**Hand-over after the visit: driverless fork truck for hire**

The customer rents machines by the month to cable works and packing plants. They want a laser-guided low-lift fork truck for reels and pallets that drives itself and can also be led by a tiller. Hirers change often, treat the units roughly and expect repairs on site with ordinary tools.

**Load**
- 1500 kg, centred 600 mm from the fork heels.
- Pallets 1000 wide and 1200 long, some boarded right across underneath. Fork openings lie 120 to 330 mm either side of centre and 22 to 100 mm above the floor.
- Reels of 760 to 1000 mm diameter, axis along the forks, on pallets or on the plants' cradles. A cradle is 240 mm wide and holds the rims 70 to 170 mm up.
- Loads stand with 200 mm free on each side.

**Truck**
- At most 1850 long with the tiller up, 1450 wide and 2100 high; 400 kg.
- At least 4.5 km/h empty; slopes of 3% laden. Dry indoor concrete.
- 8 hours on a charge, 24 V. It charges itself at their stations, whose brushes come from the side at 280 and 360 mm height.
- People walk in the same halls: ISO 3691-4, and no gap that shears fingers.
- The tiller takes a 400 N pull.
- Carries their 8-inch screen (VESA 75), readable standing.

**Business**
- 200 a year, at a build cost under €18,000.
- We are a welding and sheet-metal shop. Welded widths come out within ±3 mm, and we can't machine a whole chassis afterwards. There is money for one small mould, none for casting patterns.

**Design reasoning**

Positions are in mm: x from the body's front panel toward the tiller, y from the centre line, z from the floor.

## Carrying 1.5 t on a light truck

**1. Legs beside the load, no ballast.** The load is 14.7 kN. Its centre is 600 from the heel brackets' face, so 725 ahead of the body and 787 ahead of the mast.
- A counterbalanced truck with wheels under the mast needs 14.7 × 787 / 538 = 21.5 kN of weight at its rear end. That is 2.2 t against a target of 400 kg.
- Rollers under the forks would come down on the boards of closed pallets.
- So two legs straddle the load in the free 200 mm. They stand 1120 apart, 1110 at the pin ends, and reach 638 from the centre. A 760 reel on a cradle has only 380 + 200 = 580 free there, so cradle reels under 876 need more room.

**2. Three supports.** The truck stands on a two-roller bogie in each leg, at x -705, and on one drive wheel at x 350. The load lies 20 beyond the bogies. With 4.5 kN of own weight centred at x 65, (4.5 × 770 − 14.7 × 20) / 1055 = 3.0 kN stays on the drive end. Each leg takes (14.7 + 4.5 − 3.0) / 2 = 8.1 kN. One roller rated 5.9 kN isn't enough; two take 4.05 kN each. Two sprung castors steady the corners with 150 N each and leave the wheel its grip.

**3. Each leg is one 50 mm S355 plate.** A 75 × 50 × 8 tube would see 8.1 kN × 708 / 23,500 mm³ = 244 MPa at its welded root. The plate flares inward at the root, so no seam crosses the leg. Its worst section, about 78 × 50, sees 8.1 kN × 590 / 32,500 = 147 MPa. I estimate a million rated lifts, still to be tested. Solid legs cost mass.

**4. Outriggers take the twist.** Each leg twists a 150 × 50 × 10 tube with 8.1 kN × 783 = 6.3 kN m, or 6.3 × 10⁶ / (2 × 140 × 40 × 10) = 56 MPa. A 15 mm root plate in each side wall passes this on to the mast.

## Forks for pallets and round rims

**5. Depth.** Lowered, the forks' top is at 85 and the heel's underside at 25. That fits the 22 to 100 opening and leaves 60 of depth. Bracket and fork root are one 50 mm piece. Alone, it sees 7.36 kN × 604 / (50 × 56.7² / 6) = 166 MPa. Beyond it the fork is a box of 6 mm plate.

**6. Reel seats.** The inner edges slope at 20° between y 130 and 170. Rims of 760 and 1000 touch at 380 × sin 20° = 130 and 500 × sin 20° = 171, the slope's two ends. The 260 between the forks passes the 240 cradle. Rims would sit at 48 to 56 on lowered forks and at 193 to 201 on raised ones, so a stroke of 145 covers the cradle's 70 to 170.

## Lifting straight

**7. Hydraulic cylinder.** Load and carriage weigh 15.8 kN. A self-locking screw of 40% efficiency needs 15.8 kN × 0.03 m/s / 0.4 = 1.2 kW. A bought 0.8 kW pump pack and a 50 mm bore do the work at 15,800 / 1963 = 8.0 MPa. The relief valve opens at 10 MPa, or 19.6 kN. 3.5 L/min gives 30 mm/s. A check valve holds the load, and a burst valve sits in the port.

**8. Guides.** Four 88.4 mast rollers run in two channels, in rows 300 apart. Each takes 14.7 kN × 787 / 300 / 2 = 19.3 kN from the load, against a rating of 68.

**9. Fingers.** The carriage arms pass through slots in the front panel. A sheet shutter rides 3 behind each slot, and the carriage keeps 26 from the slots' upper edges, where 25 is asked. Below a raised carriage the slots stand open, and an arm coming down on the cross tube can crush or shear a finger there. Before release each slot needs a guard below the arm that still lets the forks down far enough to enter a pallet; the model that follows lacks it.

## Driving and steering on one wheel

**10. Traction.** A bought upright unit costs less at this volume than our own gearbox, which would need castings. It gives 5.5 N m × 22 × 0.93 = 112 N m, or 974 N at the 230 wheel, and 5.1 km/h. A 3% slope with 2% rolling drag takes 0.05 × 19.2 kN = 960 N. That needs a friction of about 0.4.

**11. Steering.** A short 1500 kg load at the heels, centred 300 from them, puts 6.9 kN on the wheel. Turning on the spot then takes about 0.6 × 6.9 kN × 70 / 4 = 72 N m. The servo gives 0.64 × 200 × 0.86 = 110 N m, through a 40:1 reducer and a 20:100 gear pair. A four-point slewing bearing carries the unit under a 15 mm plate. The stops are at ±95°.

## People, reach and power

**12. Seeing.** The navigation lidar tops out at 1900, above a raised 1000 reel at 1201. Two safety scanners look through a slit at z 158 to 180. Two small lidars watch along the legs. They have no PL rating, and ISO 3691-4 asks PL d for detecting people, so rated ones, with mounts to suit their size, must replace them before release. A separate two-channel safety controller stops drive and lift and applies the brake without the navigation computer.

**13. Tiller.** Its pedestal sits on a shelf on the control bulkhead. It commands the steering electrically, so no linkage crosses the drive.

**14. Power.** 25.6 V × 90 Ah = 2.3 kWh, which lasts 8.5 hours at an average of 270 W. Copper bars at z 280 and 360 on the near leg's column meet the brushes.

**15. Cables and hose.** Head and screen leads run inside the post. Motor leads loop over the steering axis, where turning hardly pulls them. The carriage's lead hangs in a loop. The DN6 hose is bent to R100.

**16. Living with ±3 mm.** Shims of 0.5 to 3.5 a side fit bulkhead, hood and bumper. The deck has slotted holes. Threads for mast bridge and front panel are drilled through jigs after welding. The carriage's fit is still open: the mast's width alone can shift each channel by ±1.5, a range of 3, and the side rollers adjust over only 1.5. Before release, carriages and masts must be paired by measured width, or the guides given more adjustment.

## Making 200 a year

- **Frame, carriage, forks:** laser- or flame-cut S355, some S235 sheet and sawn sections, welded and powder coated. No patterns, no large machining.
- **Covers:** 2 and 3 mm sheet, 1.5 mm on the head, cut and bent with open flanges.
- **Pins, axles, gears:** 42CrMo4, turned; the gears hobbed.
- **Tiller foot cover:** ABS, tapered for release. It takes the one mould.
- **Bought:** drive, servo, slewing bearing, hydraulics, rollers, castors, battery, controls, sensors.

## Assembly and service

1. Weld and coat the frames; pin in the bogies; fit scanners and castors.
2. Pin the cylinder's foot, lower the carriage into the mast, pin the rod, bolt on the bridge.
3. Slide the complete drive in from behind; dowel and bolt it.
4. Fit battery, pump pack, hose and charging contacts.
5. Lower in the wired bulkhead with its tiller, and shim it.
6. Erect the post; add front panel, head and screen.
7. Fit skirt, hood, side panels and bumper, then the deck.
8. Bleed, calibrate and test every stop, since isolator, stop buttons and safety edge sit on these covers.

The deck comes off first, with two screws and two plugs. The drive leaves rearward once hood, skirt, bumper, side panels and bulkhead are off. A bogie comes apart by hand once its stop screw and pin are out.

## Check against the brief

| Target | Verdict |
|---|---|
| 1500 kg at 600 mm | Static sums hold: 147 MPa in the legs and 166 in the fork roots, where 50 mm S355 yields at 335; fatigue life to be tested |
| Pallets, reels, cradles | **Missed beside cradle reels under 876** (1). To ask the customer: can 760 reels have 258 free on each side, plus room to steer? Other sizes fit: 1110 between legs, rims 48 to 201. Entry to be tested, with only 3 under the heels and 10 beside forks and cradle |
| 1850 × 1450 × 2100 | Met with the tiller up: 1669 × 1280 × 1900, over safety edge, contact bars and pin heads; about 2050 long with it right down |
| 400 kg | **Missed:** about 457 kg; solid legs, mast and fork roots. To ask the customer: is that weight acceptable, since hollow legs would see 244 MPa at their welds? |
| 4.5 km/h empty | Met tiller first, at 5 km/h; missed forks first, at 0.3 m/s. To ask the customer: is that enough for driving up to a load, if long runs go tiller first? |
| 3% laden | To be tested; 974 N against 960 N |
| 8 hours, 24 V | To be tested; 8.5 hours if the 270 W holds. But 8 hours take 94% of a new battery, so capacity must be added for ageing |
| Charging station | Heights met: bars at 280 and 360; docking to be tested |
| ISO 3691-4 | **Missed at the slots:** 26 mm for fingers at their upper edges, but they stand open below a raised carriage until guarded (9). **Missed at the leg lidars:** no PL d until they are replaced (12). The rest is to be tested |
| Tiller, 400 N | To be tested on the whole load path |
| Screen | Met: VESA 75, centre at 1337 |
| €18,000 | Not costed; prices and shop hours must be added up. Served by the bought drive, cut-and-welded frame and absence of castings |
| Rough use, site repairs | Not shown. Bogies need only a jack, hex keys, circlip pliers, a hammer and a drift; knocks and a drive change on site are to be tried |

Weak spots I accept:
- Braking forks first unloads the drive wheel, so that way is limited to 0.3 m/s.
- Wet floors and steeper ramps are out.
- Reels can't be taken off the bare floor.
- The bumper's edge has less than 8.5 mm of travel, so the scanners must do the stopping.
- The pinion enters mesh with only 0.3 mm of play as lead-in.

design.py (build123d, millimetres) builds the pieces and their assembly, and ends with product, the parts list, where each made piece names the folder of its shop programs. Its other words: bodies: what moves as one, the first standing still; joins: how the copies of a body hold; joints: a tree, each at 0 in the pose drawn; stops: copies that meet at the end of a range; couples: gears, screws, belts and cables; rolls: how it runs on the floor; springs: their two ends; cables: drawn only; order: each copy with the way it comes from, and how far; show: about six seconds of the product at work; along: threaded on before the wire is fixed; carries: the load of its use; yearly: how many are made in a year; spec: the ratings, loads, sizes and flows of such a product; drives: what moves each axis; tools: tool points with their payload; unit: two parts of one bought reducer or screw. Part 1 of 5:

FILE: design.py
"""Laser-guided straddle-leg truck for reels and pallets, 1500 kg at 600 mm.

Like any low-lift truck it takes nothing off the bare floor. A reel comes and goes on a pallet, or on the plant's cradle, which passes between
the forks (240 wide at most) and holds the rims 70 to 170 above the floor; on the lowered forks they would be at 48 to 56, on the raised ones at 193 to 201.

x runs from the fork tips to the tiller and is 0 on the body's front panel; y is 0 on the centre line; z is 0 on the floor.
Plates are dimensioned from that datum. Outlines are (y, z) across x, (x, z) across y and (x, y) across z; a third number rounds a corner.
"""
import math

from build123d import *


SIDES = (1, -1)
CLEAR = {3: 3.4, 4: 4.5, 5: 5.5, 6: 6.6, 8: 9, 10: 11, 12: 13.5}  # ISO 273 medium
PITCH = {3: 0.5, 4: 0.7, 5: 0.8, 6: 1, 8: 1.25, 10: 1.5, 12: 1.75}
CIRCLIP = {15: (1, 14.3, 1.1, 2.2), 20: (1.2, 19, 1.3, 2.6), 25: (1.2, 23.9, 1.3, 3)}  # DIN 471: thickness, groove, slot, width
CLINCH = {4: (5.4, 7.9, 2), 5: (6.4, 8.7, 2), 6: (8.7, 11, 4)}  # self-clinching nuts: hole, body, height
BUTTON_HOLE = 22.3  # IEC 60947-5-1
LEAD, PIN_PLAY = 0.5, 1  # lead-in chamfer; room under a pin's circlip for the scatter of welded lugs


def both(points):
    """Points (x, y) and their images across the centre line."""
    return [(x, s * y) for s in SIDES for x, y in points]


def grid(us, vs):
    return [(u, v) for u in us for v in vs]


def about(x, points):
    return [(x + u, v) for u, v in points]


def ring(radius, count, first=0, centre=(0, 0)):
    angles = [math.radians(first + 360 * k / count) for k in range(count)]
    return [(centre[0] + radius * math.cos(a), centre[1] + radius * math.sin(a)) for a in angles]


def radial(point, reach):
    """The two points that lie so far outside and inside a point, on its line to the origin."""
    return [tuple(c * (1 + s * reach / math.hypot(*point)) for c in point) for s in SIDES]


# Body
BODY_W, BODY_H, SHOULDER = 340, 660, 37  # half width, height, 45 degree shoulder
PANEL_T, SKIN_T, DECK_T = 3, 2, 3
DECK_END, HOOD_FRONT = 408, 410
SIDE_T, SIDE_TOP, SIDE_END = 6, 612, 440
SIDE_OUT = BODY_W - SKIN_T
SIDE_IN = SIDE_OUT - SIDE_T
SHIM = 2  # bulkhead, hood and bumper go on free, and shims of 0.5 to 3.5 a side take up the welded width of +-3
SIDE_TAIL, SIDE_TAIL_Z = 495, (52, 215)
SIDE_TAB, SIDE_TAB_R = (190, 310), 14  # carries the deck; it begins clear of the mast, where the strip over the window hardly bends
SIDE_WINDOW = (123, 322, 425, 580)
SIDE_PANEL_Z = (392, 620.5)
SIDE_SCREWS = grid((97, 337), (412, 574))
DECK_SCREW_X = 229
HOOD_SCREWS = grid((427,), (240, 370, 602))
SKIRT_SCREWS = grid((427, 478), (137, 198))
SCAN_Z, SCAN_FRONT, SCAN_POST = (158, 180), 370, 30  # the slit through which the scanners look back and to the sides
SLOT_Y, SLOT_TOP = (200, 295), 505
TONGUE_W, TONGUE_SCREW = 100, (70, 54)

# Cross tube, legs and bogies
CROSS_W, CROSS_H, CROSS_T, OUTRIGGER_T, CROSS_R = 150, 50, 8, 10, 1.5  # EN 10210 hollow sections, the corner radius in walls
LEG_TOP, LEG_W, LEG_H, LEG_IN = 76, 75, 50, 560
LEG_Y, LEG_LOW, CROSS_LOW, CROSS_END = LEG_IN + LEG_W / 2, LEG_TOP - LEG_H, LEG_TOP - CROSS_H, PANEL_T + CROSS_W
LEG_FRONT, LEG_REAR, LEG_MITRE = -610, 228, 38
NOSE_X, CHEEK_END, CHEEK_LOW, CHEEK_RISE, CHEEK_T, CHEEK_R = -806, -540, 18, -620, 6, 8
CHEEK_GAP = 1  # root gap beside the flame-cut nose: a jig holds the cheeks to the bogie's width
BOGIE_X, BOGIE_SPAN, BOGIE_PIN, BOGIE_ROCK = -705, 49, 15, 11  # rocks over any step that the nose clears, so its stop bears no load
ROLLER_D, ROLLER_W, ROLLER_CORE = 80, 48, 62
ROLLER_BEARING = (20, 47, 14, 28.6)  # 6204: bore, outside, width, inner ring
ROCKER_T, ROCKER_W, ROCKER_STOP, ROCKER_STOP_D, ROCKER_BUSH, SHIM_T, AXLE_PLAY = 6, 36, 23.5, 15, 17, 1, 0.02
AXLE_L = ROLLER_W + 2 * (SHIM_T + ROCKER_T)
LEG_ROOT, FLARE_RUN, FLARE_ANGLE, FLARE_R = 485, 88, 27, (300, 40)  # where the leg's stub meets the outrigger, and the curves that lead into it
ROOT_T, ROOT_LOW, ROOT_TOP, ROOT_END = 15, CROSS_LOW - 6, 130, CROSS_END + 22  # the thick corner of each side plate; its edges leave room for fillets
ROOT_OUT, ROOT_SEAM = SIDE_IN + ROOT_T, [(PANEL_T, ROOT_TOP), (CROSS_END - 30, ROOT_TOP, 20), (ROOT_END, LEG_TOP + 12, 20), (ROOT_END, CROSS_LOW)]
WELD_LAND, WELD_GAP = 2, 2  # root face and root gap of the 45 degree weld preparations. The seams that fill them aren't drawn
GUSSET_X, GUSSET_TOP, GUSSET_OUT, GUSSET_NECK = (78, 88), 367, 510, 25

# Mast and lift
MAST_W, MAST_FLANGE, MAST_T, MAST_TOP = 117, 50, 14, 620
MAST_X, MAST_REAR = PANEL_T + MAST_W / 2, PANEL_T + MAST_W
MAST_SCREW_Y, MAST_SCREW_Z = SIDE_IN - MAST_T / 2, (95, 590)
BRIDGE_T, BRIDGE_W, BRIDGE_END, BRIDGE_SCREW_Y, BRIDGE_DOWEL_Y = 10, 318, MAST_REAR + 3, 294, 307  # the rollers twist the channels, and the dowels take that off the screws
BRIDGE_SCREWS, BRIDGE_DOWELS = (both(grid((PANEL_T + MAST_T / 2, MAST_REAR - MAST_T / 2), (y,))) for y in (BRIDGE_SCREW_Y, BRIDGE_DOWEL_Y))
FORK_TOP, FORK_LOWEST, STROKE = 153, 85, 145
LIFT_DOWN, LIFT_UP = FORK_LOWEST - FORK_TOP, FORK_LOWEST + STROKE - FORK_TOP
RAM_BORE, RAM_ROD, RAM_TUBE, RAM_CLOSED, RAM_STROKE, RAM_PIN, RAM_EYE, RAM_EYE_W, RAM_NECK = 50, 30, 60, 320, 150, 25, 50, 30, 30
RAM_HEAD_Z, RAM_PORT_Y, RAM_PORT_Z = 497, 60, 163
RAM_FOOT_Z = RAM_HEAD_Z + LIFT_UP - RAM_CLOSED - RAM_STROKE  # the piston on its gland is the top stop, so the relief valve's force stays in the cylinder
CARRIAGE_TOP = MAST_TOP - LIFT_UP - 6  # still free of the bridge at that stop
LUG_T, LUG_GAP = 12, 31
LUG_REACH, YOKE_Z = RAM_NECK - 1, (RAM_HEAD_Z - RAM_NECK, CARRIAGE_TOP)
GUIDE_D, GUIDE_RACE, GUIDE_W, GUIDE_COLLAR, GUIDE_H, GUIDE_Z = 88.4, 59, 30, 10.5, 43.8, (193, 493)  # 19.7 kN and 740 MPa under each roller; S355 shakes down to 820
GUIDE_STUB, GUIDE_STUB_L, GUIDE_PLAY, GUIDE_THREAD, GUIDE_END = 45, 13, 0.2, 36, GUIDE_COLLAR + GUIDE_W + 0.1
WIRE_AT = (MAST_X + (LUG_GAP + LUG_T) / 2, -120)
WIRE_SCREWS = grid(WIRE_AT[:1], (WIRE_AT[1] - 38, WIRE_AT[1] + 38))
LOOP_AT, LOOP_D, CLIP_REACH, CLIP_H, CLIP_T = (116, 120), 6, 11.5, 5.3, 1.8  # where the carriage's cable is clipped under the bridge
CLIP_SCREW = (LOOP_AT[0] - CLIP_REACH, LOOP_AT[1])

# Carriage and forks
HEEL_X, HEEL_W, HEEL_LOW, HEEL_TOP = (-30, -15), 335, 113, 335
FINGER = 26  # ISO 13854 asks 25: what the carriage keeps from the upper edge of the panel's slots
SHUTTER_X = PANEL_T + 3
ARM_T, ARM_R, ARM_NECK, ARM_FRONT, ARM_REAR = 20, 15, SLOT_TOP - LIFT_UP - FINGER - 6, SHUTTER_X + SKIN_T, MAST_REAR - 2
ARM_IN = SIDE_IN - MAST_T - GUIDE_PLAY - GUIDE_H - ARM_T
ARM_Z = (LEG_TOP - LIFT_DOWN, CARRIAGE_TOP)  # its foot on the cross tube is the bottom stop
SHUTTER_Y, SHUTTER_Z = (SLOT_Y[0] - 10, SIDE_IN - MAST_FLANGE - 2), (HEEL_TOP - 10, SLOT_TOP - LIFT_DOWN + 3)
SHUTTER_SCREWS = grid((ARM_FRONT + 22,), (SHUTTER_Z[0] + 12, ARM_NECK - 12))
LIMIT_Z = (ARM_Z[0] + LIFT_UP - 3, ARM_Z[1] + LIFT_DOWN + 3)  # the arm uncovers a switch 3 before each stop
LIMIT_HOLES = grid((MAST_SCREW_Y,), (-10, 10))
LIMIT_SCREWS = [(y, z + v) for z in LIMIT_Z for y, v in LIMIT_HOLES]
HOOP_TOP, HOOP_T, HOOP_D, HOOP_R, HOOP_RELIEF = 475, 8, 30, 22, 300
UPRIGHT_Y, UPRIGHT_T = (235, 285), 15
FORK_TIP, FORK_OUT, FORK_W, FORK_H, FORK_T = -1048, 300, 170, 60, 6  # the depth is that at the heel: 40 would crack under the rated load
FORK_Y, FORK_LOW = FORK_OUT - FORK_W / 2, FORK_TOP - FORK_H
TIP_L, TIP_W, TIP_GAP, TIP_T = 100, 56, 36, 15
BRACKET_T, BRACKET_REACH, BRACKET_KNEE, BRACKET_END, BRACKET_TAIL, HEEL_COVER_T = 50, 95, 205, -510, 25, 3
RELIEF_X, RELIEF_R, RELIEF_ANGLE, RELIEF_H, RELIEF_LIP, RELIEF_GAP = (-121, -86), (70, 34), 22, 55, 12, 9
LOAD_FACE = HEEL_X[0] - BRACKET_REACH  # a flat load stands against the heel brackets
BEVEL, BEVEL_RUN = 20, 40  # from level: reels of 760 to 1000 lie on its face
FORK_IN, TIP_X = FORK_OUT - FORK_W, FORK_TIP + TIP_L
DECK_IN = FORK_IN + BEVEL_RUN
DECK_CORNER = TIP_X - TIP_L * BEVEL_RUN / ((FORK_W - TIP_W) / 2)  # where the tip's taper has used up the bevel
FORK_SLOPE = math.atan2(FORK_H - TIP_T - 2 * FORK_T, HEEL_X[0] - TIP_X)  # the sole rises from the heel to the underside of the noses
TIP_SCREWS = grid((FORK_TIP + 22, FORK_TIP + 42), (FORK_Y,))
PADDLE_Y, PADDLE_W, PADDLE_PIVOT, PADDLE_SWING = 135, 42, (-66, 283), 40
REEL_STOP_X, REEL_STOP_T, PADDLE_SCREWS = -82, 8, grid((-43,), (210, 280))
JUNCTION_AT, JUNCTION_SCREWS = (110, 505), grid((64, 156), (505,))

# Drive, steering and castors. The truck stands on its bogies and its drive wheel; the sprung castors only steady it
STEER_X, WHEEL_D, WHEEL_W, WHEEL_ROOM = 350, 230, 70, 145
BEVEL_RATIO, HELICAL_RATIO, LAY_Y = 5, 4.4, 67.5
MOTOR_D, MOTOR_Z, BRAKE_H, ENCODER_H = 140, (312, 505), 43, 24
MOTOR_STUDS, ENCODER_GLANDS = ring(61, 12, 150)[:3], [(0, 0), (12, 17)]
MODULE, GEAR_TEETH, PINION_TEETH, BACKLASH, GEAR_W, GEAR_Z = 2.5, 100, 20, 0.15, 20, 285
SERVO_X = MODULE * (GEAR_TEETH + PINION_TEETH) / 2
SERVO_RATIO, SERVO_FLANGE, SERVO_FLANGE_T, SERVO_SPIGOT, SERVO_SCREWS = 40, 86, 4, 64, ring(39.5, 8, 22.5)  # 64 mm flange-output reducer
OUTPUT_D, OUTPUT_REACH, OUTPUT_PILOT, OUTPUT_THREAD, OUTPUT_SCREWS = 40, 19.5, 20, 10, ring(31.5 / 2, 8)  # ISO 9409-1-31.5-M5
SLEW_BORE, SLEW_RACE, SLEW_D, SLEW_H = 150, 196, 240, 25
GEAR_CIRCLE, STEER_STOP = 86, 95  # the controller keeps within 90
GEAR_BOLTS, GEAR_DOWEL, STEER_PEG = ring(GEAR_CIRCLE, 6, 30), ring(GEAR_CIRCLE, 1, 240), [(-GEAR_CIRCLE, 0)]
SLEW_BOLTS, SLEW_DOWELS = ring(110, 6, 30), ring(110, 2, 120)
SLOT_W, SLOT_FREE = 8.05, 1  # a dowel that only clocks is pressed into the bought unit and stands in a slot: +-0.02 across, free each way along the radius
GEAR_SLOT, SLEW_SLOT = radial(GEAR_DOWEL[0], SLOT_FREE), radial(SLEW_DOWELS[0], SLOT_FREE)
PLATE_Z, PLATE_T = GEAR_Z + GEAR_W + SLEW_H, 15
PLATE_TOP, PLATE_EAR = PLATE_Z + PLATE_T, 175
PLATE_BOLTS, PLATE_DOWELS = both(grid((-40, 40), (PLATE_EAR,))), both([(0, PLATE_EAR)])
PINION_Z, PINION_W, PINION_HUB, PINION_PILOT = GEAR_Z - 1, GEAR_W + 2, 42, 3
PINION_L = PLATE_TOP - OUTPUT_REACH - PINION_Z
SHELF_Z, SHELF_X = (PLATE_Z - 12, PLATE_Z), (MAST_REAR + 6, 430)
FLOOR_Z, FLOOR_END = (105, 113), 570
CASTOR_AT, CASTOR_D, CASTOR_W, CASTOR_TRAIL, CASTOR_HOLES = (400, 255), 75, 32, 28, grid((-40, 40), (-30, 30))
CASTOR_BARREL, CASTOR_SPRING_Z, CASTOR_TRAVEL = 74, (112, 177), 18
CASTOR_BOLTS = both([(CASTOR_AT[0] + u, CASTOR_AT[1] + v) for u, v in CASTOR_HOLES])
SCANNER_AT, SCANNER_W, SCANNER_HOLES = (486, 288), 80, grid((-28, 28), (-28, 28))
SCANNER_SCREWS = [(SCANNER_AT[0] + u, s * SCANNER_AT[1] + v) for s in SIDES for u, v in SCANNER_HOLES]

# Battery and power pack
BATTERY_X, BATTERY_Y, BATTERY_L, BATTERY_Z, BATTERY_FOOT = (126, 266), -30, 320, (368, 613), (18, 20)
STAND_L, STAND_T, CLAMP_W, CLAMP_T, CLAMP_SCREW = 436, 6, 60, 4, 196
PAD_W, PAD_T, PAD_SQUEEZE = 12, 4, 0.8
BATTERY_MID, CLAMP_HOOK = sum(BATTERY_X) / 2, (BATTERY_L / 2 + BATTERY_FOOT[0] + 0.5 - CLAMP_SCREW, BATTERY_FOOT[1] + PAD_T - PAD_SQUEEZE)
CLAMP_BOLTS = grid((BATTERY_MID,), (BATTERY_Y - CLAMP_SCREW, BATTERY_Y + CLAMP_SCREW))
PACK_AT, PACK_HOLES, TANK_D = (215, 248), grid((-67, 67), (-47, 47)), 115
PACK_BOLTS = [(PACK_AT[0] + u, PACK_AT[1] + v) for u, v in PACK_HOLES]
BATTERY_POLES, HANDLE_Y = grid((BATTERY_MID,), (-150, 90)), (BATTERY_Y - 80, BATTERY_Y + 80)
PACK_PORT, PACK_PORT_X = (-30, 33), -72
HOSE_D, HOSE_R, FERRULE_D, HOSE_END_L, ELBOW_DROP = 14, 100, 18, 45, 65  # DN6 to EN 853 1SN, at its least bend radius
HOSE_Y, HOSE_Z = PACK_AT[1] + PACK_PORT[0], SHELF_Z[1] + PACK_PORT[1]

# Charging column
COLUMN_W, COLUMN_Y, COLUMN_TOP, COLUMN_T = 152, (-615, -563), 422, 3
COLUMN_MID = COLUMN_W / 2
COLUMN_EYES = grid((COLUMN_MID - 38, COLUMN_MID + 38), (402,))
BLOCK_W, BLOCK_H, BLOCK_T, BLOCK_Z = 128, 122, 12, 320
BAR_L, BAR_W, BAR_T, BAR_PITCH, BAR_CHAMFER = 124, 26, 15, 80, 3
BAR_HOLES, BLOCK_HOLES = grid((-35, 35), (0,)), grid((-31, 31), (0,))
STUD_L, WASHER_T, NUT_H, LUG_PALM, LUG_L = 45, 1.6, 5.2, 1.5, 22  # the bars' brass screws are their terminals
DUCT_X, DUCT_TOP, COLUMN_HOLE, SIDE_HOLE, DUCT_D = (105, 168), 385, (128, 355), (146, 358), 34
WATCH_X, WATCH_Y, WATCH_Z, WATCH_L, WATCH_W, WATCH_H = (104, 2), -COLUMN_Y[1], LEG_TOP + 6, 34, 32, 36  # the lidars that watch the far and the near leg
WATCH_HOLES, WATCH_WAY = grid((8, WATCH_L - 8), (WATCH_H / 2,)), (200, 145)
WATCH_SCREWS = [[(x + u, WATCH_Z + v) for u, v in WATCH_HOLES] for x in WATCH_X]
ISOLATOR_AT, KEY_AT, SOCKET_AT = (195, 543), (138, 546), (262, 468)
SOCKET_HOLES = grid((-32, 32), (-32, 32))
SOCKET_SCREWS = [(SOCKET_AT[0] + u, SOCKET_AT[1] + v) for u, v in SOCKET_HOLES]

# Control bulkhead
BULK_X, BULK_T, BULK_Z, BULK_WING = 436, 4, (375, 652), (400, 606)
BULK_REAR, BULK_SIDE = BULK_X + BULK_T, SIDE_IN - SHIM
KNEE_T, KNEE_W, KNEE_REACH = 6, 25, 46
BULK_SCREWS = grid((408,), (425, 500, 575))
BULK_WINDOW, BULK_LIP, REST_D, REST_H = (80, 280, 592, 632), 392, 12, 5
DECK_RESTS = grid((BULK_LIP + 8,), (-200, 0, 200))
UPPER_LANE, MIDDLE_LANE, LOWER_LANE = 624, 614, 604  # heights at which cables pass the windows
STUD_Y, COMPUTER_LANES = (-203, -179, -155, -131, -107), (160, 172, 184, 144, 100)
NEAR_LEADS = {"pump": (-262, MIDDLE_LANE, 9), "B-": (STUD_Y[1], MIDDLE_LANE, 9), "U": (STUD_Y[2], LOWER_LANE, 9), "V": (STUD_Y[3], MIDDLE_LANE, 9), "W": (STUD_Y[4], UPPER_LANE, 9),
              "brake": (-97, LOWER_LANE - 4, 5), "encoder": (-89, LOWER_LANE + 3, 5)}  # y, z, diameter
RIB_Y, RIB_T = 57, 6
UNIT_FOOT = 3
UNITS = {  # centre y and z, width, height, depth
    "Traction controller": (-155, 505, 150, 150, 50), "Main contactor": (-275, 540, 66, 64, 52), "Fuse block": (-275, 440, 66, 84, 48),
    "Logic converter": (-155, 406, 130, 36, 34), "Navigation computer": (150, 535, 150, 90, 50), "Steering drive": (272, 505, 70, 130, 40)}
COMPUTER_SOCKETS, PLUG_D, PLUG_L, PLUG_THREAD = grid(range(-50, 51, 25), (20,)) + grid((-50, -25, 50), (-20,)), 15, 45, 10  # all on its rear face, under the hood
FRONT_UNITS = {"Safety controller": (150, 444, 110, 88, 60)}
BOARD_AT, BOARD_W, BOARD_H, BOARD_T, STANDOFF_H = (150, 432), 140, 84, 1.6, 8
BOARD_HOLES = grid((5 - BOARD_W / 2, BOARD_W / 2 - 5), (5 - BOARD_H / 2, BOARD_H / 2 - 5))
UPPER_PLUGS, LOWER_PLUGS = grid((2, 26, 50), (31,)), grid(range(-50, 51, 25), (-32,))
FAR_LEADS = [(y, LOWER_LANE, d) for y, d in zip(COMPUTER_LANES, (5, 5, 5, 5, 4))] + [(BOARD_AT[0] + u, UPPER_LANE, d) for (u, _), d in zip(UPPER_PLUGS, (5, LOOP_D, 5))]

# Hood, skirt and bumper
HOOD_W, TAB_IN = BODY_W + SHIM, SIDE_OUT + SHIM  # the skirt, an open U of thin sheet, springs to the width
HOOD_PLAN, APRON_PLAN, SKIRT_PLAN = ((496, HOOD_W), (590, 200)), ((526, HOOD_W), (606, 205)), ((520, BODY_W), (602, 200))
HOOD_STEP, APRON_LOW, SKIRT_Z, HOOD_R = 388, 220, (117, 218), 4
LID_INSETS = (SHOULDER, 22, 18, 22, SHOULDER)
NOTCH_X, NOTCH_Y, LEDGE_TOP = (322, DECK_END), 288, 620
STOP_AT, STOP_TRAVEL, STOP_PROUD = (sum(NOTCH_X) / 2, 313), 4, 7  # a flat palm trips it before it meets the deck
SELECTOR_AT, RESET_AT, ANTENNA_AT, PILOT_AT = (315, 125), (362, 125), (55, 129), (164, 0)
BUMPER_D, BUMPER_T, BUMPER_R, BUMPER_Z, BUMPER_Y, BUMPER_X = 25, 2, 50, 50, 397.5, (230, 599.5)
TAB_X, TAB_W, TAB_T, TAB_HOLES, EDGE_L = (262, 462), 50, 6, grid((-13, 13), (84,)), 660
BUMPER_BOLTS = [(x + u, z) for x in TAB_X for u, z in TAB_HOLES]

# Post and head
POST_X, POST_W, POST_T, POST_R, POST_TOP = 60, 50, 4, 8, 1572
POST_FOOT_Z, POST_FOOT_T, POST_CAP_W, POST_CAP_T = MAST_TOP + BRIDGE_T, 10, 90, 6
POST_BOLTS, POST_DOWELS, POST_FOOT = both(grid((POST_X - 30, POST_X + 30), (45,))), [(POST_X - 30, -64), (POST_X + 30, 64)], (84, 148)
POST_WAY, POST_WAY_END, BUSH_HOLE, BUSH_BORE, SOCKET_D = 30, 125, 22, 18, 12  # every opening passes an M12 plug
TRAY_Z, TRAY_X, TRAY_SCREWS = POST_TOP + POST_CAP_T, (-15, 140), both(grid((POST_X - 35, POST_X + 35), (35,)))
HEAD_Z, HEAD_FRONT, HEAD_REAR, HEAD_W, HEAD_T, HEAD_SIDE_T, HEAD_LIP = (1635, 1783), -32, (150, 130), 72, 1.5, 3, 12
HEAD_PLAY = 0.4  # for paint, and the scatter of two weldments
HEAD_IN = HEAD_W - HEAD_T - HEAD_PLAY - HEAD_SIDE_T
HEAD_PROFILE = [(HEAD_REAR[0], HEAD_Z[0]), (HEAD_REAR[1], HEAD_Z[1]), (HEAD_FRONT, HEAD_Z[1]), (HEAD_FRONT, HEAD_Z[0] + HEAD_LIP), (HEAD_FRONT - HEAD_LIP, HEAD_Z[0])]
HEAD_SCREWS, VENT_Z, VENT_W, TRAY_LEAD = grid((-2, 118), (1718,)), (1704, 1746), 8, (0, 1613)
LAMP_AT, CAMERA_AT, CAMERA_TILT, CAMERA_SPAN = (12, 1608), (188, 1617), 45, 14
CAMERA_SCREWS, SPARE_SCREWS = ring(CAMERA_SPAN, 2, CAMERA_TILT, CAMERA_AT), [(70, 1620), (113, 1596)]  # the spares close the threads for a side sensor
LIDAR_X, LIDAR_TOP, LIDAR_D, LIDAR_HOLES = 62, 1900, 76, ring(28, 3)
GUARD_Z, GUARD_T, PILLARS, PILLAR_D = 1853, 3, both([(-20, 45)]), 10
SCREEN_Z, SCREEN_W, SCREEN_H, SCREEN_D, SCREEN_PLATE_T, SCREEN_LOW = 1337, 210, 166, 66, 3, 1224
SCREEN_BAY = 36
SCREEN_X = POST_X + POST_W / 2 + SCREEN_PLATE_T
VESA = grid((-37.5, 37.5), (-37.5, 37.5))  # VESA 75, M4
SCREEN_SCREWS = grid((-10, 10), (SCREEN_Z - 48, SCREEN_Z + 48))

# Tiller
TILLER_X, TILLER_SHELF_R, TILLER_SWIVEL, TILLER_DROP = 490, 70, 90, 80
PEDESTAL_Z, PEDESTAL_FLANGE, PEDESTAL_NECK, PEDESTAL_SPIGOT, PEDESTAL_T = (600, 683), 136, 98, 64, 6
PEDESTAL_BOLTS, SENSOR_HOLES, SENSOR_H = ring(59, 4, 45), ring(27.7, 2, 90), 18
HUB_D, HUB_COLLAR, HUB_FLAT = 32, 40, 11.5
TILLER_BEARING = (25, 47, 12, 32)  # 6005
GROOVE_R, GROOVE_W, GROOVE_DEPTH, STOP_THREAD, STOP_HEAD = 39, 17, 4, 10, 16
FOOT_Z, FOOT_W, SPINDLE_FLANGE, FLANGE_Z, SPINDLE_BORE, SPINDLE_END = (690, 698), 104, 60, 685, 13, PEDESTAL_Z[0] - SENSOR_H - 10
HUB_SCREW_Z = SPINDLE_END + 5
SPINDLE_SCREWS = ring(23, 4)
HINGE_X, HINGE_Z, HINGE_PIN, HINGE_BUSH = TILLER_X + 22, 745, 20, 23
STEM_W, STEM_D, STEM_T, STEM_R, STEM_Z = 60, 40, 3, 6, (775, 1015)
STEM_PLAY = 1  # in the head's socket, for the tube's scatter and its paint
STEM_LUG_T, STEM_LUG_TOP, FOOT_IN, FOOT_T = 8, 805, 40, 6
STOP_D, STOP_AT_HINGE = 12, (-26, 23)
COIL_WIRE, COIL_R, COIL_TURNS, COIL_PITCH, COIL_LEGS, COIL_FREE = 4.5, 14.75, 8.75, 5, (55, 34), -30
COVER_Z, COVER_W, COVER_R, COVER_T = (688, 800), (138, 114), (24, 16), 2.5
FOOT_CAP_Z = (COVER_Z[1] - COVER_T - 4, COVER_Z[1] - COVER_T)
COVER_SCREWS, ZONE_HOLES = both([(TILLER_X - 26, 24)]), grid((0,), (14, 22))
ZONE_SCREWS = both([(HINGE_X, y) for _, y in ZONE_HOLES])
ZONE_H, ZONE_GAP, DRIVING_ZONE = 8, 1.2, (15, 65)  # at either stop the cams are 6 mm from their 2 mm switches, and the brake falls in
GRIP_X, GRIP_D, GRIP_SCREWS, NUT_PLATE_T = 536, 28, grid((0,), (980, 996)), 6


# Features. Each works on the part that is being built; "across" is an axis' letter or a plane.
def sketch_plane(across, at):
    """The plane of a feature that starts at "at", and the way in which that number grows."""
    if isinstance(across, Plane):
        return across.offset(at), across.z_dir
    return {"x": (Plane.YZ.offset(at), (1, 0, 0)), "y": (Plane.XZ.offset(-at), (0, 1, 0)), "z": (Plane.XY.offset(at), (0, 0, 1))}[across]


def rect(u0, u1, v0, v1, r=0):
    return [(u0, v0, r), (u1, v0, r), (u1, v1, r), (u0, v1, r)]


def square(centre, w, h=None, r=0):
    (u, v), h = centre, h or w
    return rect(u - w / 2, u + w / 2, v - h / 2, v + h / 2, r)


def outline(plane, points):
    with BuildSketch(plane) as sketch:
        Polygon(*[p[:2] for p in points], align=None)
        for u, v, r in (p for p in points if len(p) > 2 and p[2]):
            fillet(sketch.vertices().sort_by_distance((u, v, 0))[0], r)
    return sketch.sketch


def pad(across, start, end, points, mode=Mode.ADD):
    plane, way = sketch_plane(across, start)
    extrude(outline(plane, points), amount=end - start, dir=way, mode=mode)


def pocket(across, start, end, points):
    pad(across, start, end, points, Mode.SUBTRACT)


def boss(across, start, end, centres, d, mode=Mode.ADD):
    plane, way = sketch_plane(across, start)
    with BuildSketch(plane) as sketch:
        with Locations(*centres):
            Circle(d / 2)
    extrude(sketch.sketch, amount=end - start, dir=way, mode=mode)


def holes(across, start, end, centres, d):
    boss(across, start, end, centres, d, Mode.SUBTRACT)


def blind_threads(across, start, end, centres, d):
    """Threads from start to end, with two pitches of tap drill beyond."""
    holes(across, start, end, centres, d)
    holes(across, start, end + math.copysign(2 * PITCH[d], end - start), centres, round(d - PITCH[d], 1))


def countersunk(planes, d, depth):
    """Holes for ISO 10642 screws."""
    with Locations(*planes):
        CounterSinkHole(CLEAR[d] / 2, round(1.12 * d, 1), depth, 90)


def slot(across, start, end, a, b, width, mode=Mode.SUBTRACT):
    plane, way = sketch_plane(across, start)
    with BuildSketch(plane) as sketch:
        SlotCenterPoint(((a[0] + b[0]) / 2, (a[1] + b[1]) / 2), b, width)
    extrude(sketch.sketch, amount=end - start, dir=way, mode=mode)


def turned(profile, about=Plane.XY, mode=Mode.ADD):
    """Revolves (radius, height) points about the plane's normal."""
    revolve(outline(Plane(about.origin, about.x_dir, -about.y_dir), profile), Axis(about.origin, about.z_dir), mode=mode)


def inset(path, distances):
    """An open path moved to its left, each leg by its own distance."""
    points = [Vector(*p[:2]) for p in path]
    lefts = [Vector(0, 0, 1).cross(b - a).normalized() for a, b in zip(points, points[1:])]
    moved = [points[0] + lefts[0] * distances[0]]
    for p, m, n, c, d in zip(points[1:], lefts, lefts[1:], distances, distances[1:]):
        moved.append(p + Vector(c * n.Y - d * m.Y, d * m.X - c * n.X) / m.cross(n).Z)
    return [(p.X, p.Y) for p in (*moved, points[-1] + lefts[-1] * distances[-1])]


def folded(across, start, end, path, t, r):
    """Sheet of thickness t on the left of a path, bent at each corner with the inside radius r."""
    other = inset(path, [t] * len(path))
    left = [(Vector(*b) - Vector(*a)).cross(Vector(*c) - Vector(*b)).Z > 0 for a, b, c in zip(path, path[1:], path[2:])]
    there = [(*p, r + t * turn) for p, turn in zip(path[1:], left)]
    back = [(*p, r + t * (not turn)) for p, turn in zip(other[1:], left)]
    pad(across, start, end, [path[0], *there, path[-1], other[-1], *back[::-1], other[0]])


def bend(base, a, b, angle, t, r):
    """A bend off the edge a-b of the sheet on base, to the left of a-b; gives the flange's plane, with x along a-b and y outward."""
    a, b, up = base.from_local_coords(a), base.from_local_coords(b), base.z_dir
    along = (b - a).normalized()
    axis = Axis(a + up * (t + r), along) if angle > 0 else Axis(a - up * r, -along)
    revolve(Face(Wire.make_polygon([a, b, b + up * t, a + up * t])), axis, abs(angle))
    origin = axis.position + (a - axis.position).rotate(Axis((0, 0, 0), axis.direction), abs(angle))
    return Plane(origin, along, up.rotate(Axis((0, 0, 0), axis.direction), abs(angle)))


def flange(base, a, b, angle, t, r, length):
    """A square-ended flange; length is its flat part."""
    pad(bend(base, a, b, angle, t, r), 0, t, rect(0, math.dist(a, b), 0, length))


def spur_teeth(teeth, width, first=0):
    """An involute wheel of 20 degrees pressure angle with a tooth on the angle "first"."""
    pitch, pressure = MODULE * teeth / 2, math.radians(20)
    base, tip, root = pitch * math.cos(pressure), pitch + MODULE, pitch - 1.25 * MODULE
    half = lambda r: (math.pi * MODULE / 2 - BACKLASH) / (2 * pitch) + math.tan(pressure) - pressure - math.tan(a := math.acos(min(base / r, 1))) + a
    polar = lambda r, a: (r * math.cos(a), r * math.sin(a))
    low = max(base, root)
    radii = [low + (tip - low) * f for f in (0, 0.1, 0.3, 0.6, 1)]
    with BuildSketch() as sketch:
        with BuildLine():
            for k in range(teeth):
                middle, step = math.radians(first) + 2 * math.pi * k / teeth, 2 * math.pi / teeth
                for s in SIDES:
                    Spline([polar(r, middle + s * half(r)) for r in radii])
                    if low > root:
                        Line(polar(root, middle + s * half(low)), polar(low, middle + s * half(low)))
                ThreePointArc(polar(tip, middle - half(tip)), polar(tip, middle), polar(tip, middle + half(tip)))
                ThreePointArc(polar(root, middle + half(low)), polar(root, middle + step / 2), polar(root, middle + step - half(low)))
        make_face()
    extrude(sketch.sketch, amount=width, dir=(0, 0, 1))


def wrap(plan):
    """The path round the rear of the body through a side corner and a rear corner."""
    (x0, y0), (x1, y1) = plan
    return [(HOOD_FRONT, -y0), (x0, -y0), (x1, -y1), (x1, y1), (x0, y0), (HOOD_FRONT, y0)]


def shoulder_plane(s):
    """The deck's sloping face on side s, with its origin at the screw."""
    return Plane((DECK_SCREW_X, s * (BODY_W - SHOULDER / 2), BODY_H - SHOULDER / 2), (1, 0, 0), (0, s, 1))


# Chassis
def cross_section(y0, y1, t):
    pad("y", y0, y1, rect(PANEL_T, CROSS_END, CROSS_LOW, LEG_TOP, CROSS_R * t))
    pocket("y", y0, y1, rect(PANEL_T + t, CROSS_END - t, CROSS_LOW + t, LEG_TOP - t, (CROSS_R - 1) * t))


def make_outrigger():
    """From a root plate out to a leg's stub, bevelled for both seams."""
    with BuildPart() as tube:
        cross_section(ROOT_OUT, LEG_ROOT, OUTRIGGER_T)
        chamfer([edge for end in tube.faces().filter_by(Plane.XZ) for edge in end.outer_wire().edges()], OUTRIGGER_T - WELD_LAND)
        holes("z", CROSS_LOW, CROSS_LOW + OUTRIGGER_T, [(PANEL_T + CROSS_W / 2, (ROOT_OUT + LEG_ROOT) / 2)], 5)  # vent and drain
    return tube.part


def make_root_plate():
    """Let into a side plate, between outrigger and cross tube: it turns the mast's moment into the outrigger's torsion."""
    with BuildPart() as plate:
        pad("y", 0, ROOT_T, [*ROOT_SEAM[:-1], (ROOT_END, ROOT_LOW, 5), (PANEL_T, ROOT_LOW, 5)])
    return plate.part


def make_cross_tube():
    with BuildPart() as tube:
        cross_section(-SIDE_IN, SIDE_IN, CROSS_T)
        holes("x", PANEL_T, PANEL_T + CROSS_T, [(s * TONGUE_SCREW[0], TONGUE_SCREW[1]) for s in SIDES], 6)
        holes("z", LEG_TOP - CROSS_T, LEG_TOP, WIRE_SCREWS, 5)
    return tube.part


def make_leg():
    """Nose, leg and root are one plate, so that no seam lies across it: 150 MPa a rated lift, which the cut edge bears a million times."""
    outside, step = LEG_IN + LEG_W, CHEEK_T + CHEEK_GAP
    nose = [(CHEEK_END, outside - step), (LEG_FRONT, outside - step), (LEG_FRONT, LEG_IN + step), (CHEEK_END, LEG_IN + step)]  # between the cheeks
    flare = [(PANEL_T - FLARE_RUN, LEG_IN, FLARE_R[0]), (PANEL_T, LEG_IN - FLARE_RUN * math.tan(math.radians(FLARE_ANGLE)), FLARE_R[1])]
    with BuildPart() as leg:
        pad("z", -LEG_H / 2, LEG_H / 2, [(CHEEK_END, outside), *nose, (CHEEK_END, LEG_IN), *flare, (PANEL_T, LEG_ROOT), (CROSS_END, LEG_ROOT), (CROSS_END, outside)])
    return leg.part


def make_leg_tail():
    """It carries no load; its seam is only sealed and dressed."""
    slant = LEG_H / 2 * math.tan(math.radians(LEG_MITRE))
    with BuildPart() as tail:
        pad("y", -LEG_W / 2, LEG_W / 2, [(CROSS_END, LEG_LOW), (LEG_REAR + slant, LEG_LOW), (LEG_REAR - slant, LEG_TOP), (CROSS_END, LEG_TOP)])
    return tail.part


def roller_cheek(stop):
    with BuildPart() as cheek:
        folded("z", CHEEK_LOW, LEG_TOP, [(CHEEK_END, LEG_W / 2), (NOSE_X, LEG_W / 2), (NOSE_X, 0)], CHEEK_T, CHEEK_R)
        pocket("y", 0, LEG_W, [(CHEEK_RISE, CHEEK_LOW), (CHEEK_END, CHEEK_LOW), (CHEEK_END, LEG_LOW)])
        holes("y", 0, LEG_W, [(BOGIE_X, ROLLER_D / 2)], BOGIE_PIN)
        if stop:
            holes("y", 0, LEG_W, [(BOGIE_X + ROCKER_STOP, ROLLER_D / 2)], 6)
        else:
            mirror(about=Plane.XZ, mode=Mode.REPLACE)
    return cheek.part


def make_stop_cheek():
    return roller_cheek(True)


def make_plain_cheek():
    return roller_cheek(False)


def make_side_gusset():
    t = GUSSET_X[1] - GUSSET_X[0]
    with BuildPart() as gusset:
        pad("x", -t / 2, t / 2, [(SIDE_OUT, ROOT_TOP + 8), (ROOT_OUT, ROOT_TOP), (ROOT_OUT, LEG_TOP), (LEG_IN, LEG_TOP), (LEG_IN, LEG_TOP + GUSSET_NECK), (GUSSET_OUT, LEG_TOP + GUSSET_NECK, 40), (SIDE_OUT + 8, GUSSET_TOP), (SIDE_OUT, GUSSET_TOP)])
    return gusset.part


def make_mast_channel():  # rolled mast section for 88.4 combined rollers
    """The threads and dowel holes for bridge and front panel are drilled through jigs on the welded chassis, so that their pitch doesn't scatter with its width."""
    length, screw_y, flanges = MAST_TOP - LEG_TOP, SIDE_IN - MAST_SCREW_Y, [s * (MAST_W - MAST_T) / 2 for s in SIDES]
    with BuildPart() as channel:
        pad("z", 0, length, rect(-MAST_W / 2, MAST_W / 2, 0, MAST_FLANGE))
        pocket("z", 0, length, rect(MAST_T - MAST_W / 2, MAST_W / 2 - MAST_T, MAST_T, MAST_FLANGE))
        for s in SIDES:
            blind_threads("x", s * MAST_W / 2, s * (MAST_W / 2 - 11), grid((screw_y,), [z - LEG_TOP for z in MAST_SCREW_Z]), 6)
            blind_threads("x", s * MAST_W / 2, s * (MAST_W / 2 - 9), [(screw_y, z - LEG_TOP) for _, z in LIMIT_SCREWS], 4)
            for x, z in (p for p in SIDE_SCREWS if p[0] < MAST_REAR):  # room for the panel screws' tips
                turned([(0, 0), (4, 0), (4, 4), (0, 6.4)], Plane((s * (x - MAST_X), 0, z - LEG_TOP), z_dir=(0, 1, 0)), Mode.SUBTRACT)
        blind_threads("z", length, length - 13, grid(flanges, (SIDE_IN - BRIDGE_SCREW_Y,)), 6)
        for x in flanges:
            turned([(0, 0), (4.05, 0), (4.05, -12), (0, -14.4)], Plane((x, SIDE_IN - BRIDGE_DOWEL_Y, length)), Mode.SUBTRACT)
    return channel.part


def side_plate(s):
    low, high = SIDE_TAIL_Z
    knee = BODY_H - SHOULDER + SKIN_T - DECK_T * math.sqrt(2)  # where the tab's face under the deck meets the outside
    with BuildPart() as plate:
        pad("y", SIDE_IN, SIDE_OUT, [*ROOT_SEAM, (ROOT_END + 48, low, 30), (SIDE_TAIL, low, 10), (SIDE_TAIL, high, 10), (SIDE_END, high, 10), (SIDE_END, SIDE_TOP, 5), (PANEL_T, SIDE_TOP)])
        pad("y", SIDE_IN, SIDE_OUT, rect(STOP_AT[0] - 20, STOP_AT[0] + 20, SIDE_TOP, LEDGE_TOP - SKIN_T - 1))  # takes a blow on the stop button
        folded("x", *SIDE_TAB, [(SIDE_OUT, SIDE_TOP - 1), (SIDE_OUT, knee), (SIDE_OUT - 27, knee + 27)], SIDE_T, SIDE_TAB_R)
        pocket("y", SIDE_IN, SIDE_OUT, rect(*SIDE_WINDOW, 12))
        pocket("y", SIDE_IN, SIDE_OUT, rect(SCAN_FRONT, SIDE_TAIL + 10, *SCAN_Z, 8))
        holes("y", SIDE_IN, SIDE_OUT, SIDE_SCREWS + HOOD_SCREWS + SKIRT_SCREWS, 6)
        holes("y", SIDE_IN, SIDE_OUT, BUMPER_BOLTS, 6)
        holes(shoulder_plane(1), 0, -15, [(0, 0)], 6)
        countersunk([Plane((x, SIDE_OUT, z), z_dir=(0, 1, 0)) for x, z in BULK_SCREWS], 6, SIDE_T)
        if s < 0:
            holes("y", SIDE_IN, SIDE_OUT, [SIDE_HOLE], DUCT_D)
            mirror(about=Plane.XZ, mode=Mode.REPLACE)
        else:
            holes("y", SIDE_IN, SIDE_OUT, [WATCH_WAY], BUSH_HOLE)
    return plate.part


def make_far_side_plate():
    return side_plate(1)


def make_near_side_plate():
    return side_plate(-1)


def make_floor_plate():
    half = [(CROSS_END, SIDE_IN), (SKIRT_PLAN[0][0], SIDE_IN, 5), (FLOOR_END, 245, 10)]
    with BuildPart() as plate:
        pad("z", *FLOOR_Z, half + [(p[0], -p[1], *p[2:]) for p in half[::-1]])
        slot("z", *FLOOR_Z, (STEER_X, 0), (FLOOR_END, 0), 2 * WHEEL_ROOM)
        holes("z", *FLOOR_Z, both([CASTOR_AT]), CASTOR_BARREL + 1)
        holes("z", *FLOOR_Z, CASTOR_BOLTS, 8)
        holes("z", *FLOOR_Z, SCANNER_SCREWS, CLEAR[4])
        for s in SIDES:
            pocket("z", *FLOOR_Z, rect(185, 310, s * 175, s * 300, 20))
    return plate.part


def make_drive_shelf():
    (front, rear), flange = SHELF_X, SIDE_IN - MAST_FLANGE
    half = [(front, flange - 2), (MAST_REAR, flange + 4), (MAST_REAR, SIDE_IN), (rear, SIDE_IN)]  # its corners are welded to the mast channels
    with BuildPart() as shelf:
        pad("z", *SHELF_Z, half + [(x, -y) for x, y in half[::-1]])
        slot("z", *SHELF_Z, (STEER_X, 0), (rear, 0), 2 * WHEEL_ROOM)
        holes("z", *SHELF_Z, about(STEER_X, PLATE_BOLTS), 12)
        holes("z", *SHELF_Z, about(STEER_X, PLATE_DOWELS), 8.1)
        holes("z", *SHELF_Z, [PACK_AT], TANK_D + 5)
        holes("z", *SHELF_Z, PACK_BOLTS, 8)
        pocket("z", *SHELF_Z, rect(170, 290, -305, -262, 20))
    return shelf.part


def make_battery_stand():
    y0, y1 = BATTERY_Y - STAND_L / 2, BATTERY_Y + STAND_L / 2
    with BuildPart() as stand:
        folded("x", *BATTERY_X, [(y1, SHELF_Z[1]), (y1, BATTERY_Z[0]), (y0, BATTERY_Z[0]), (y0, SHELF_Z[1])], STAND_T, STAND_T)
        holes("z", BATTERY_Z[0], BATTERY_Z[0] - STAND_T, CLAMP_BOLTS, 6)
        pocket("z", BATTERY_Z[0], BATTERY_Z[0] - STAND_T, square((BATTERY_MID, BATTERY_Y), 80, 240, 15))
    return stand.part


def make_battery_clamp():
    """Hooks over the battery's foot and squeezes a rubber pad on it; its origin is the bolt's."""
    web, high = CLAMP_HOOK
    with BuildPart() as clamp:
        folded("x", -CLAMP_W / 2, CLAMP_W / 2, [(web - 18, high), (web, high), (web, 0), (10, 0)], CLAMP_T, CLAMP_T)
        holes("z", 0, CLAMP_T, [(0, 0)], CLEAR[6])
    return clamp.part


def make_ram_lug():
    with BuildPart() as lug:
        pad("x", 0, LUG_T, [(-70, LEG_TOP), (70, LEG_TOP), (70, LEG_TOP + 12), (30, RAM_FOOT_Z + LUG_REACH, 10), (-30, RAM_FOOT_Z + LUG_REACH, 10), (-70, LEG_TOP + 12)])
        holes("x", 0, LUG_T, [(0, RAM_FOOT_Z)], RAM_PIN)
    return lug.part


def make_mast_bridge():
    with BuildPart() as bridge:
        pad("z", MAST_TOP, POST_FOOT_Z, rect(PANEL_T, BRIDGE_END, -BRIDGE_W, BRIDGE_W, 3))
        slot("z", MAST_TOP, POST_FOOT_Z, (POST_X, 0), (POST_X, POST_WAY_END), POST_WAY)  # the post's leads lie in this, and pass the battery on its far side
        for s in SIDES:  # the shutters rise through these
            pocket("z", MAST_TOP, POST_FOOT_Z, rect(-10, ARM_FRONT + 4, s * (SHUTTER_Y[0] - 4), s * (SHUTTER_Y[1] + 4), 5))
        holes("z", MAST_TOP, POST_FOOT_Z, [CLIP_SCREW], 5)
        holes("z", MAST_TOP, POST_FOOT_Z, BRIDGE_SCREWS, CLEAR[6])
        holes("z", MAST_TOP, POST_FOOT_Z, POST_BOLTS, 10)
        holes("z", MAST_TOP, POST_FOOT_Z, POST_DOWELS + BRIDGE_DOWELS, 8)
    return bridge.part

# Charging column
def make_charging_column():
    face, r = Plane.XZ.offset(-COLUMN_Y[0] - COLUMN_T), COLUMN_T
    x0, x1, top, depth = COLUMN_T + r, COLUMN_W - COLUMN_T - r, COLUMN_TOP - COLUMN_T - r, COLUMN_Y[1] - COLUMN_Y[0] - COLUMN_T - r
    with BuildPart() as column:
        pad(face, 0, COLUMN_T, rect(x0, x1, LEG_TOP, top))
        for a, b in (((x0, LEG_TOP), (x0, top)), ((x0, top), (x1, top)), ((x1, top), (x1, LEG_TOP))):
            flange(face, a, b, -90, COLUMN_T, r, depth)
        pocket("x", 0, COLUMN_T, rect(COLUMN_Y[0] + 18, COLUMN_Y[1], LEG_TOP, LEG_TOP + 54))  # the near leg's lidar looks out of this
        holes(face, 0, COLUMN_T, COLUMN_EYES, 16)
        holes(face, 0, COLUMN_T, [(COLUMN_MID + u, BLOCK_Z + v) for u, v in BLOCK_HOLES], CLINCH[6][0])
        for s in SIDES:  # the live studs stand clear in these
            pocket(face, 0, COLUMN_T, square((COLUMN_MID, BLOCK_Z + s * BAR_PITCH / 2), 100, 26, 6))
    return column.part


def make_column_back():
    with BuildPart() as back:
        pad("y", COLUMN_Y[1], -LEG_IN, [(0, LEG_TOP), (COLUMN_W, LEG_TOP), (COLUMN_W, COLUMN_TOP, 6), (0, COLUMN_TOP, 6)])
        holes("y", COLUMN_Y[1], -LEG_IN, [COLUMN_HOLE], DUCT_D)
        holes("y", COLUMN_Y[1], -LEG_IN, WATCH_SCREWS[1], CLEAR[4])
    return back.part


def make_lidar_lug():
    x = WATCH_X[0]
    with BuildPart() as lug:
        pad("y", LEG_IN, WATCH_Y, [(x, LEG_TOP), (x + WATCH_L, LEG_TOP), (x + WATCH_L, WATCH_Z + WATCH_H, 5), (x, WATCH_Z + WATCH_H, 5)])
        holes("y", LEG_IN, WATCH_Y, WATCH_SCREWS[0], CLEAR[4])
    return lug.part


def make_cable_duct():
    with BuildPart() as duct:
        folded("y", -LEG_IN, -SIDE_OUT, [(DUCT_X[1], DUCT_TOP), (DUCT_X[0], DUCT_TOP), (DUCT_X[0], LEG_TOP)], SKIN_T, SKIN_T)
        pocket("x", DUCT_X[0], DUCT_X[0] + SKIN_T, rect(-ROOT_OUT - 8, 0, 0, ROOT_TOP + 8, 4))  # clears the root plate and its seams
    return duct.part


def make_contact_block():
    with BuildPart() as block:
        pad("z", 0, BLOCK_T, square((0, 0), BLOCK_W, BLOCK_H, 6))
        holes("z", 0, BLOCK_T, BLOCK_HOLES + [(u, s * BAR_PITCH / 2) for u, _ in BAR_HOLES for s in SIDES], CLEAR[6])
    return block.part


def make_contact_bar():
    with BuildPart() as bar:
        pad("z", 0, BAR_T, square((0, 0), BAR_L, BAR_W, 10))
        chamfer(bar.edges().group_by(Axis.Z)[-1], BAR_CHAMFER)  # the station's brushes ride up this
        countersunk([Plane((*p, BAR_T)) for p in BAR_HOLES], 6, BAR_T)
    return bar.part


# Bogies and pins
def make_rocker():
    with BuildPart() as rocker:
        slot("z", 0, ROCKER_T, (-BOGIE_SPAN, 0), (BOGIE_SPAN, 0), ROCKER_W, Mode.ADD)
        holes("z", 0, ROCKER_T, ring(BOGIE_SPAN, 2), ROLLER_BEARING[0])
        holes("z", 0, ROCKER_T, ring(ROCKER_STOP, 2), ROCKER_STOP_D)
        holes("z", 0, ROCKER_T, [(0, 0)], ROCKER_BUSH)
    return rocker.part


def axle_profile():
    r, end = (ROLLER_BEARING[0] - AXLE_PLAY) / 2, AXLE_L / 2
    half = [(r, end - LEAD), (r - LEAD, end), (0, end)]
    return [(r, -z) for r, z in half[::-1]] + half


def make_roller_axle():
    """A g6 slip fit in bearings and rockers, shut in by the cheeks: with the bogie pin drifted out, the bogie comes apart by hand."""
    with BuildPart() as axle:
        turned(axle_profile())
    return axle.part


def pin_profile(d, grip, seat):
    """A headed pin with a DIN 471 groove, tight in the first plate; z = 0 lies under the head."""
    _, groove, width, _ = CIRCLIP[d]
    r, head, z = d / 2 - 0.04, d / 2 + 4, -grip - PIN_PLAY
    return [(0, 3), (head - LEAD, 3), (head, 3 - LEAD), (head, 0), (d / 2 + 0.025, 0), (d / 2 + 0.025, 1 - seat), (r, 0.5 - seat), (r, z), (groove / 2, z), (groove / 2, z - width), (r, z - width), (r, z - width - 2), (r - 1, z - width - 3), (0, z - width - 3)]


PINS = {"Bogie pin": (BOGIE_PIN, LEG_W, CHEEK_T), "Ram pin": (RAM_PIN, LUG_GAP + 2 * LUG_T, LUG_T), "Tiller pin": (HINGE_PIN, 2 * (FOOT_IN + FOOT_T), FOOT_T)}


def headed_pin(name):
    with BuildPart() as pin:
        turned(pin_profile(*PINS[name]))
    return pin.part


def make_bogie_pin():
    return headed_pin("Bogie pin")


def make_ram_pin():
    return headed_pin("Ram pin")


def make_tiller_pin():
    return headed_pin("Tiller pin")


# Carriage and forks
def make_heel_plate():
    half = [(FORK_IN - 28, HEEL_LOW, 15), (FORK_IN - 8, FORK_LOW, 10), (HEEL_W - 26, FORK_LOW, 10), (HEEL_W, HEEL_LOW, 10), (HEEL_W, HEEL_TOP, 3)]
    with BuildPart() as plate:
        pad("x", *HEEL_X, half + [(-y, z, r) for y, z, r in half[::-1]])
        for s in SIDES:
            slot("x", *HEEL_X, (s * FORK_Y, FORK_TOP - 14), (s * FORK_Y, FORK_TOP + 4), 16)  # tip sensor's lead
            holes("x", *HEEL_X, [(s * PADDLE_Y, 240)], 26)
    return plate.part


def make_carriage_arm():
    low, top = ARM_Z
    with BuildPart() as arm:
        pad("y", -ARM_T / 2, ARM_T / 2, [(HEEL_X[1], low), (ARM_REAR, low, 5), (ARM_REAR, top, 5), (ARM_FRONT, top), (ARM_FRONT, ARM_NECK, ARM_R), (-FINGER, ARM_NECK), (-FINGER, HEEL_TOP), (HEEL_X[1], HEEL_TOP)])
        holes("y", -ARM_T / 2, ARM_T / 2, grid((MAST_X,), GUIDE_Z), GUIDE_STUB)
        holes("y", -ARM_T / 2, ARM_T / 2, SHUTTER_SCREWS, 5)
    return arm.part


def shutter(s):
    """Rides close behind the front panel, beside and above an arm's neck, and keeps the slot shut at every height."""
    face, t, (y0, y1), (low, top) = Plane.YZ.offset(SHUTTER_X), SKIN_T, SHUTTER_Y, SHUTTER_Z
    fold, notch = ARM_IN - 2 * t, ARM_NECK + ARM_R
    with BuildPart() as sheet:
        pad(face, 0, t, [(y0, low, 3), (fold, low), (fold, ARM_NECK), (fold - t, ARM_NECK), (fold - t, notch, 2), (y1, notch, 3), (y1, top, 3), (y0, top, 3)])
        flange(face, (fold, ARM_NECK), (fold, low), 90, t, t, 32)
        holes("y", ARM_IN - t, ARM_IN, SHUTTER_SCREWS, CLEAR[5])
        if s < 0:
            mirror(about=Plane.XZ, mode=Mode.REPLACE)
    return sheet.part


def make_far_shutter():
    return shutter(1)


def make_near_shutter():
    return shutter(-1)


def make_yoke():
    with BuildPart() as yoke:
        pad("x", 0, LUG_T, rect(-ARM_IN, ARM_IN, *YOKE_Z))
        holes("x", 0, LUG_T, [(0, RAM_HEAD_Z)], RAM_PIN)
        holes("x", 0, LUG_T, JUNCTION_SCREWS, 4)
        blind_threads("z", YOKE_Z[0], YOKE_Z[0] + 10, [(LUG_T / 2, WIRE_AT[1])], 4)  # for the screw through the draw wire's eyelet, which isn't drawn
    return yoke.part


def make_upright():
    with BuildPart() as upright:
        pad("x", -FINGER - UPRIGHT_T, -FINGER, rect(*UPRIGHT_Y, HEEL_TOP, HOOP_TOP - HOOP_T))
    return upright.part


def make_backrest():
    with BuildPart() as hoop:
        folded("x", HEEL_X[1] - HOOP_D, HEEL_X[1], [(HEEL_W - 3, HEEL_TOP), (HEEL_W - 3, HOOP_TOP), (3 - HEEL_W, HOOP_TOP), (3 - HEEL_W, HEEL_TOP)], HOOP_T, HOOP_R)
        pocket("z", HOOP_TOP - HOOP_T, HOOP_TOP, [(0, -HOOP_RELIEF), (0, HOOP_RELIEF), (-FINGER, HOOP_RELIEF, 8), (-FINGER, -HOOP_RELIEF, 8)])  # a finger's room where it passes the slots
    return hoop.part


BRACKET_TOP = [(HEEL_X[0], HEEL_TOP), (HEEL_X[0] - 28, HEEL_TOP, 4), (LOAD_FACE, BRACKET_KNEE, 30)]


def underside(x, inside=0):
    """A point (x, z) on the fork's sloping underside, or so far inside it."""
    return x, FORK_LOW + (HEEL_X[0] - x) * math.tan(FORK_SLOPE) + inside / math.cos(FORK_SLOPE)


def make_heel_bracket():
    """Bracket and fork root are one piece, which ends where the fork's moment is down to a third. There it is bevelled for deck and sole, and its tail backs both seams."""
    lip, roof, root, tail = FORK_TOP + RELIEF_GAP, FORK_TOP + RELIEF_H, BRACKET_END + WELD_GAP, BRACKET_END - BRACKET_TAIL
    # The heel's radius, left as cut for its 150 MPa, lies behind the lip that stops the load, so that a pallet lies flat
    (toe, back), rise = RELIEF_X, (RELIEF_X[1] - RELIEF_X[0]) * math.tan(math.radians(RELIEF_ANGLE))
    keyhole = [(LOAD_FACE, lip, 3), (LOAD_FACE + RELIEF_LIP, lip, 3), (LOAD_FACE + RELIEF_LIP, roof, 13), (back, roof, 13), (back, FORK_TOP + rise, RELIEF_R[1]), (toe, FORK_TOP, RELIEF_R[0])]
    splice = [(root + FORK_T, FORK_TOP), (root, FORK_TOP - FORK_T, 2), (tail, FORK_TOP - FORK_T), underside(tail, FORK_T), (*underside(root, FORK_T), 2), underside(root + FORK_T)]
    with BuildPart() as bracket:
        pad("y", -BRACKET_T / 2, BRACKET_T / 2, [underside(HEEL_X[0]), *BRACKET_TOP, *keyhole, *splice])
    return bracket.part


def make_heel_cover():
    """Shuts the keyhole on each side. Only its sloping edge is welded, far from the heel's radius."""
    low = FORK_TOP + 2
    with BuildPart() as cover:
        pad("y", -HEEL_COVER_T / 2, HEEL_COVER_T / 2, [(HEEL_X[0], low), *BRACKET_TOP, (LOAD_FACE, low, 3)])
    return cover.part


def make_reel_stop():
    """One on each side of a paddle switch: a flange under 520 passes between the heel brackets, and stands against these."""
    x = HEEL_X[0]
    with BuildPart() as stop:
        pad("y", -REEL_STOP_T / 2, REEL_STOP_T / 2, [(x, 190), (x, 300), (REEL_STOP_X, 300, 6), (REEL_STOP_X, 235, 20), (x - 30, 190, 4)])
        holes("y", -REEL_STOP_T / 2, REEL_STOP_T / 2, PADDLE_SCREWS, CLEAR[6])
    return stop.part


BESIDE_BRACKET = rect(BRACKET_END, HEEL_X[0], FORK_OUT - BRACKET_T, FORK_OUT)


def make_fork_deck():
    with BuildPart() as deck:
        pad("z", -FORK_T / 2, FORK_T / 2, [(HEEL_X[0], DECK_IN), (HEEL_X[0], FORK_OUT), (TIP_X, FORK_OUT), (FORK_TIP, FORK_Y + TIP_W / 2), (FORK_TIP, FORK_Y - TIP_W / 2), (DECK_CORNER, DECK_IN)])
        pocket("z", -FORK_T / 2, FORK_T / 2, BESIDE_BRACKET)
        holes("z", -FORK_T / 2, FORK_T / 2, TIP_SCREWS, 3)
    return deck.part
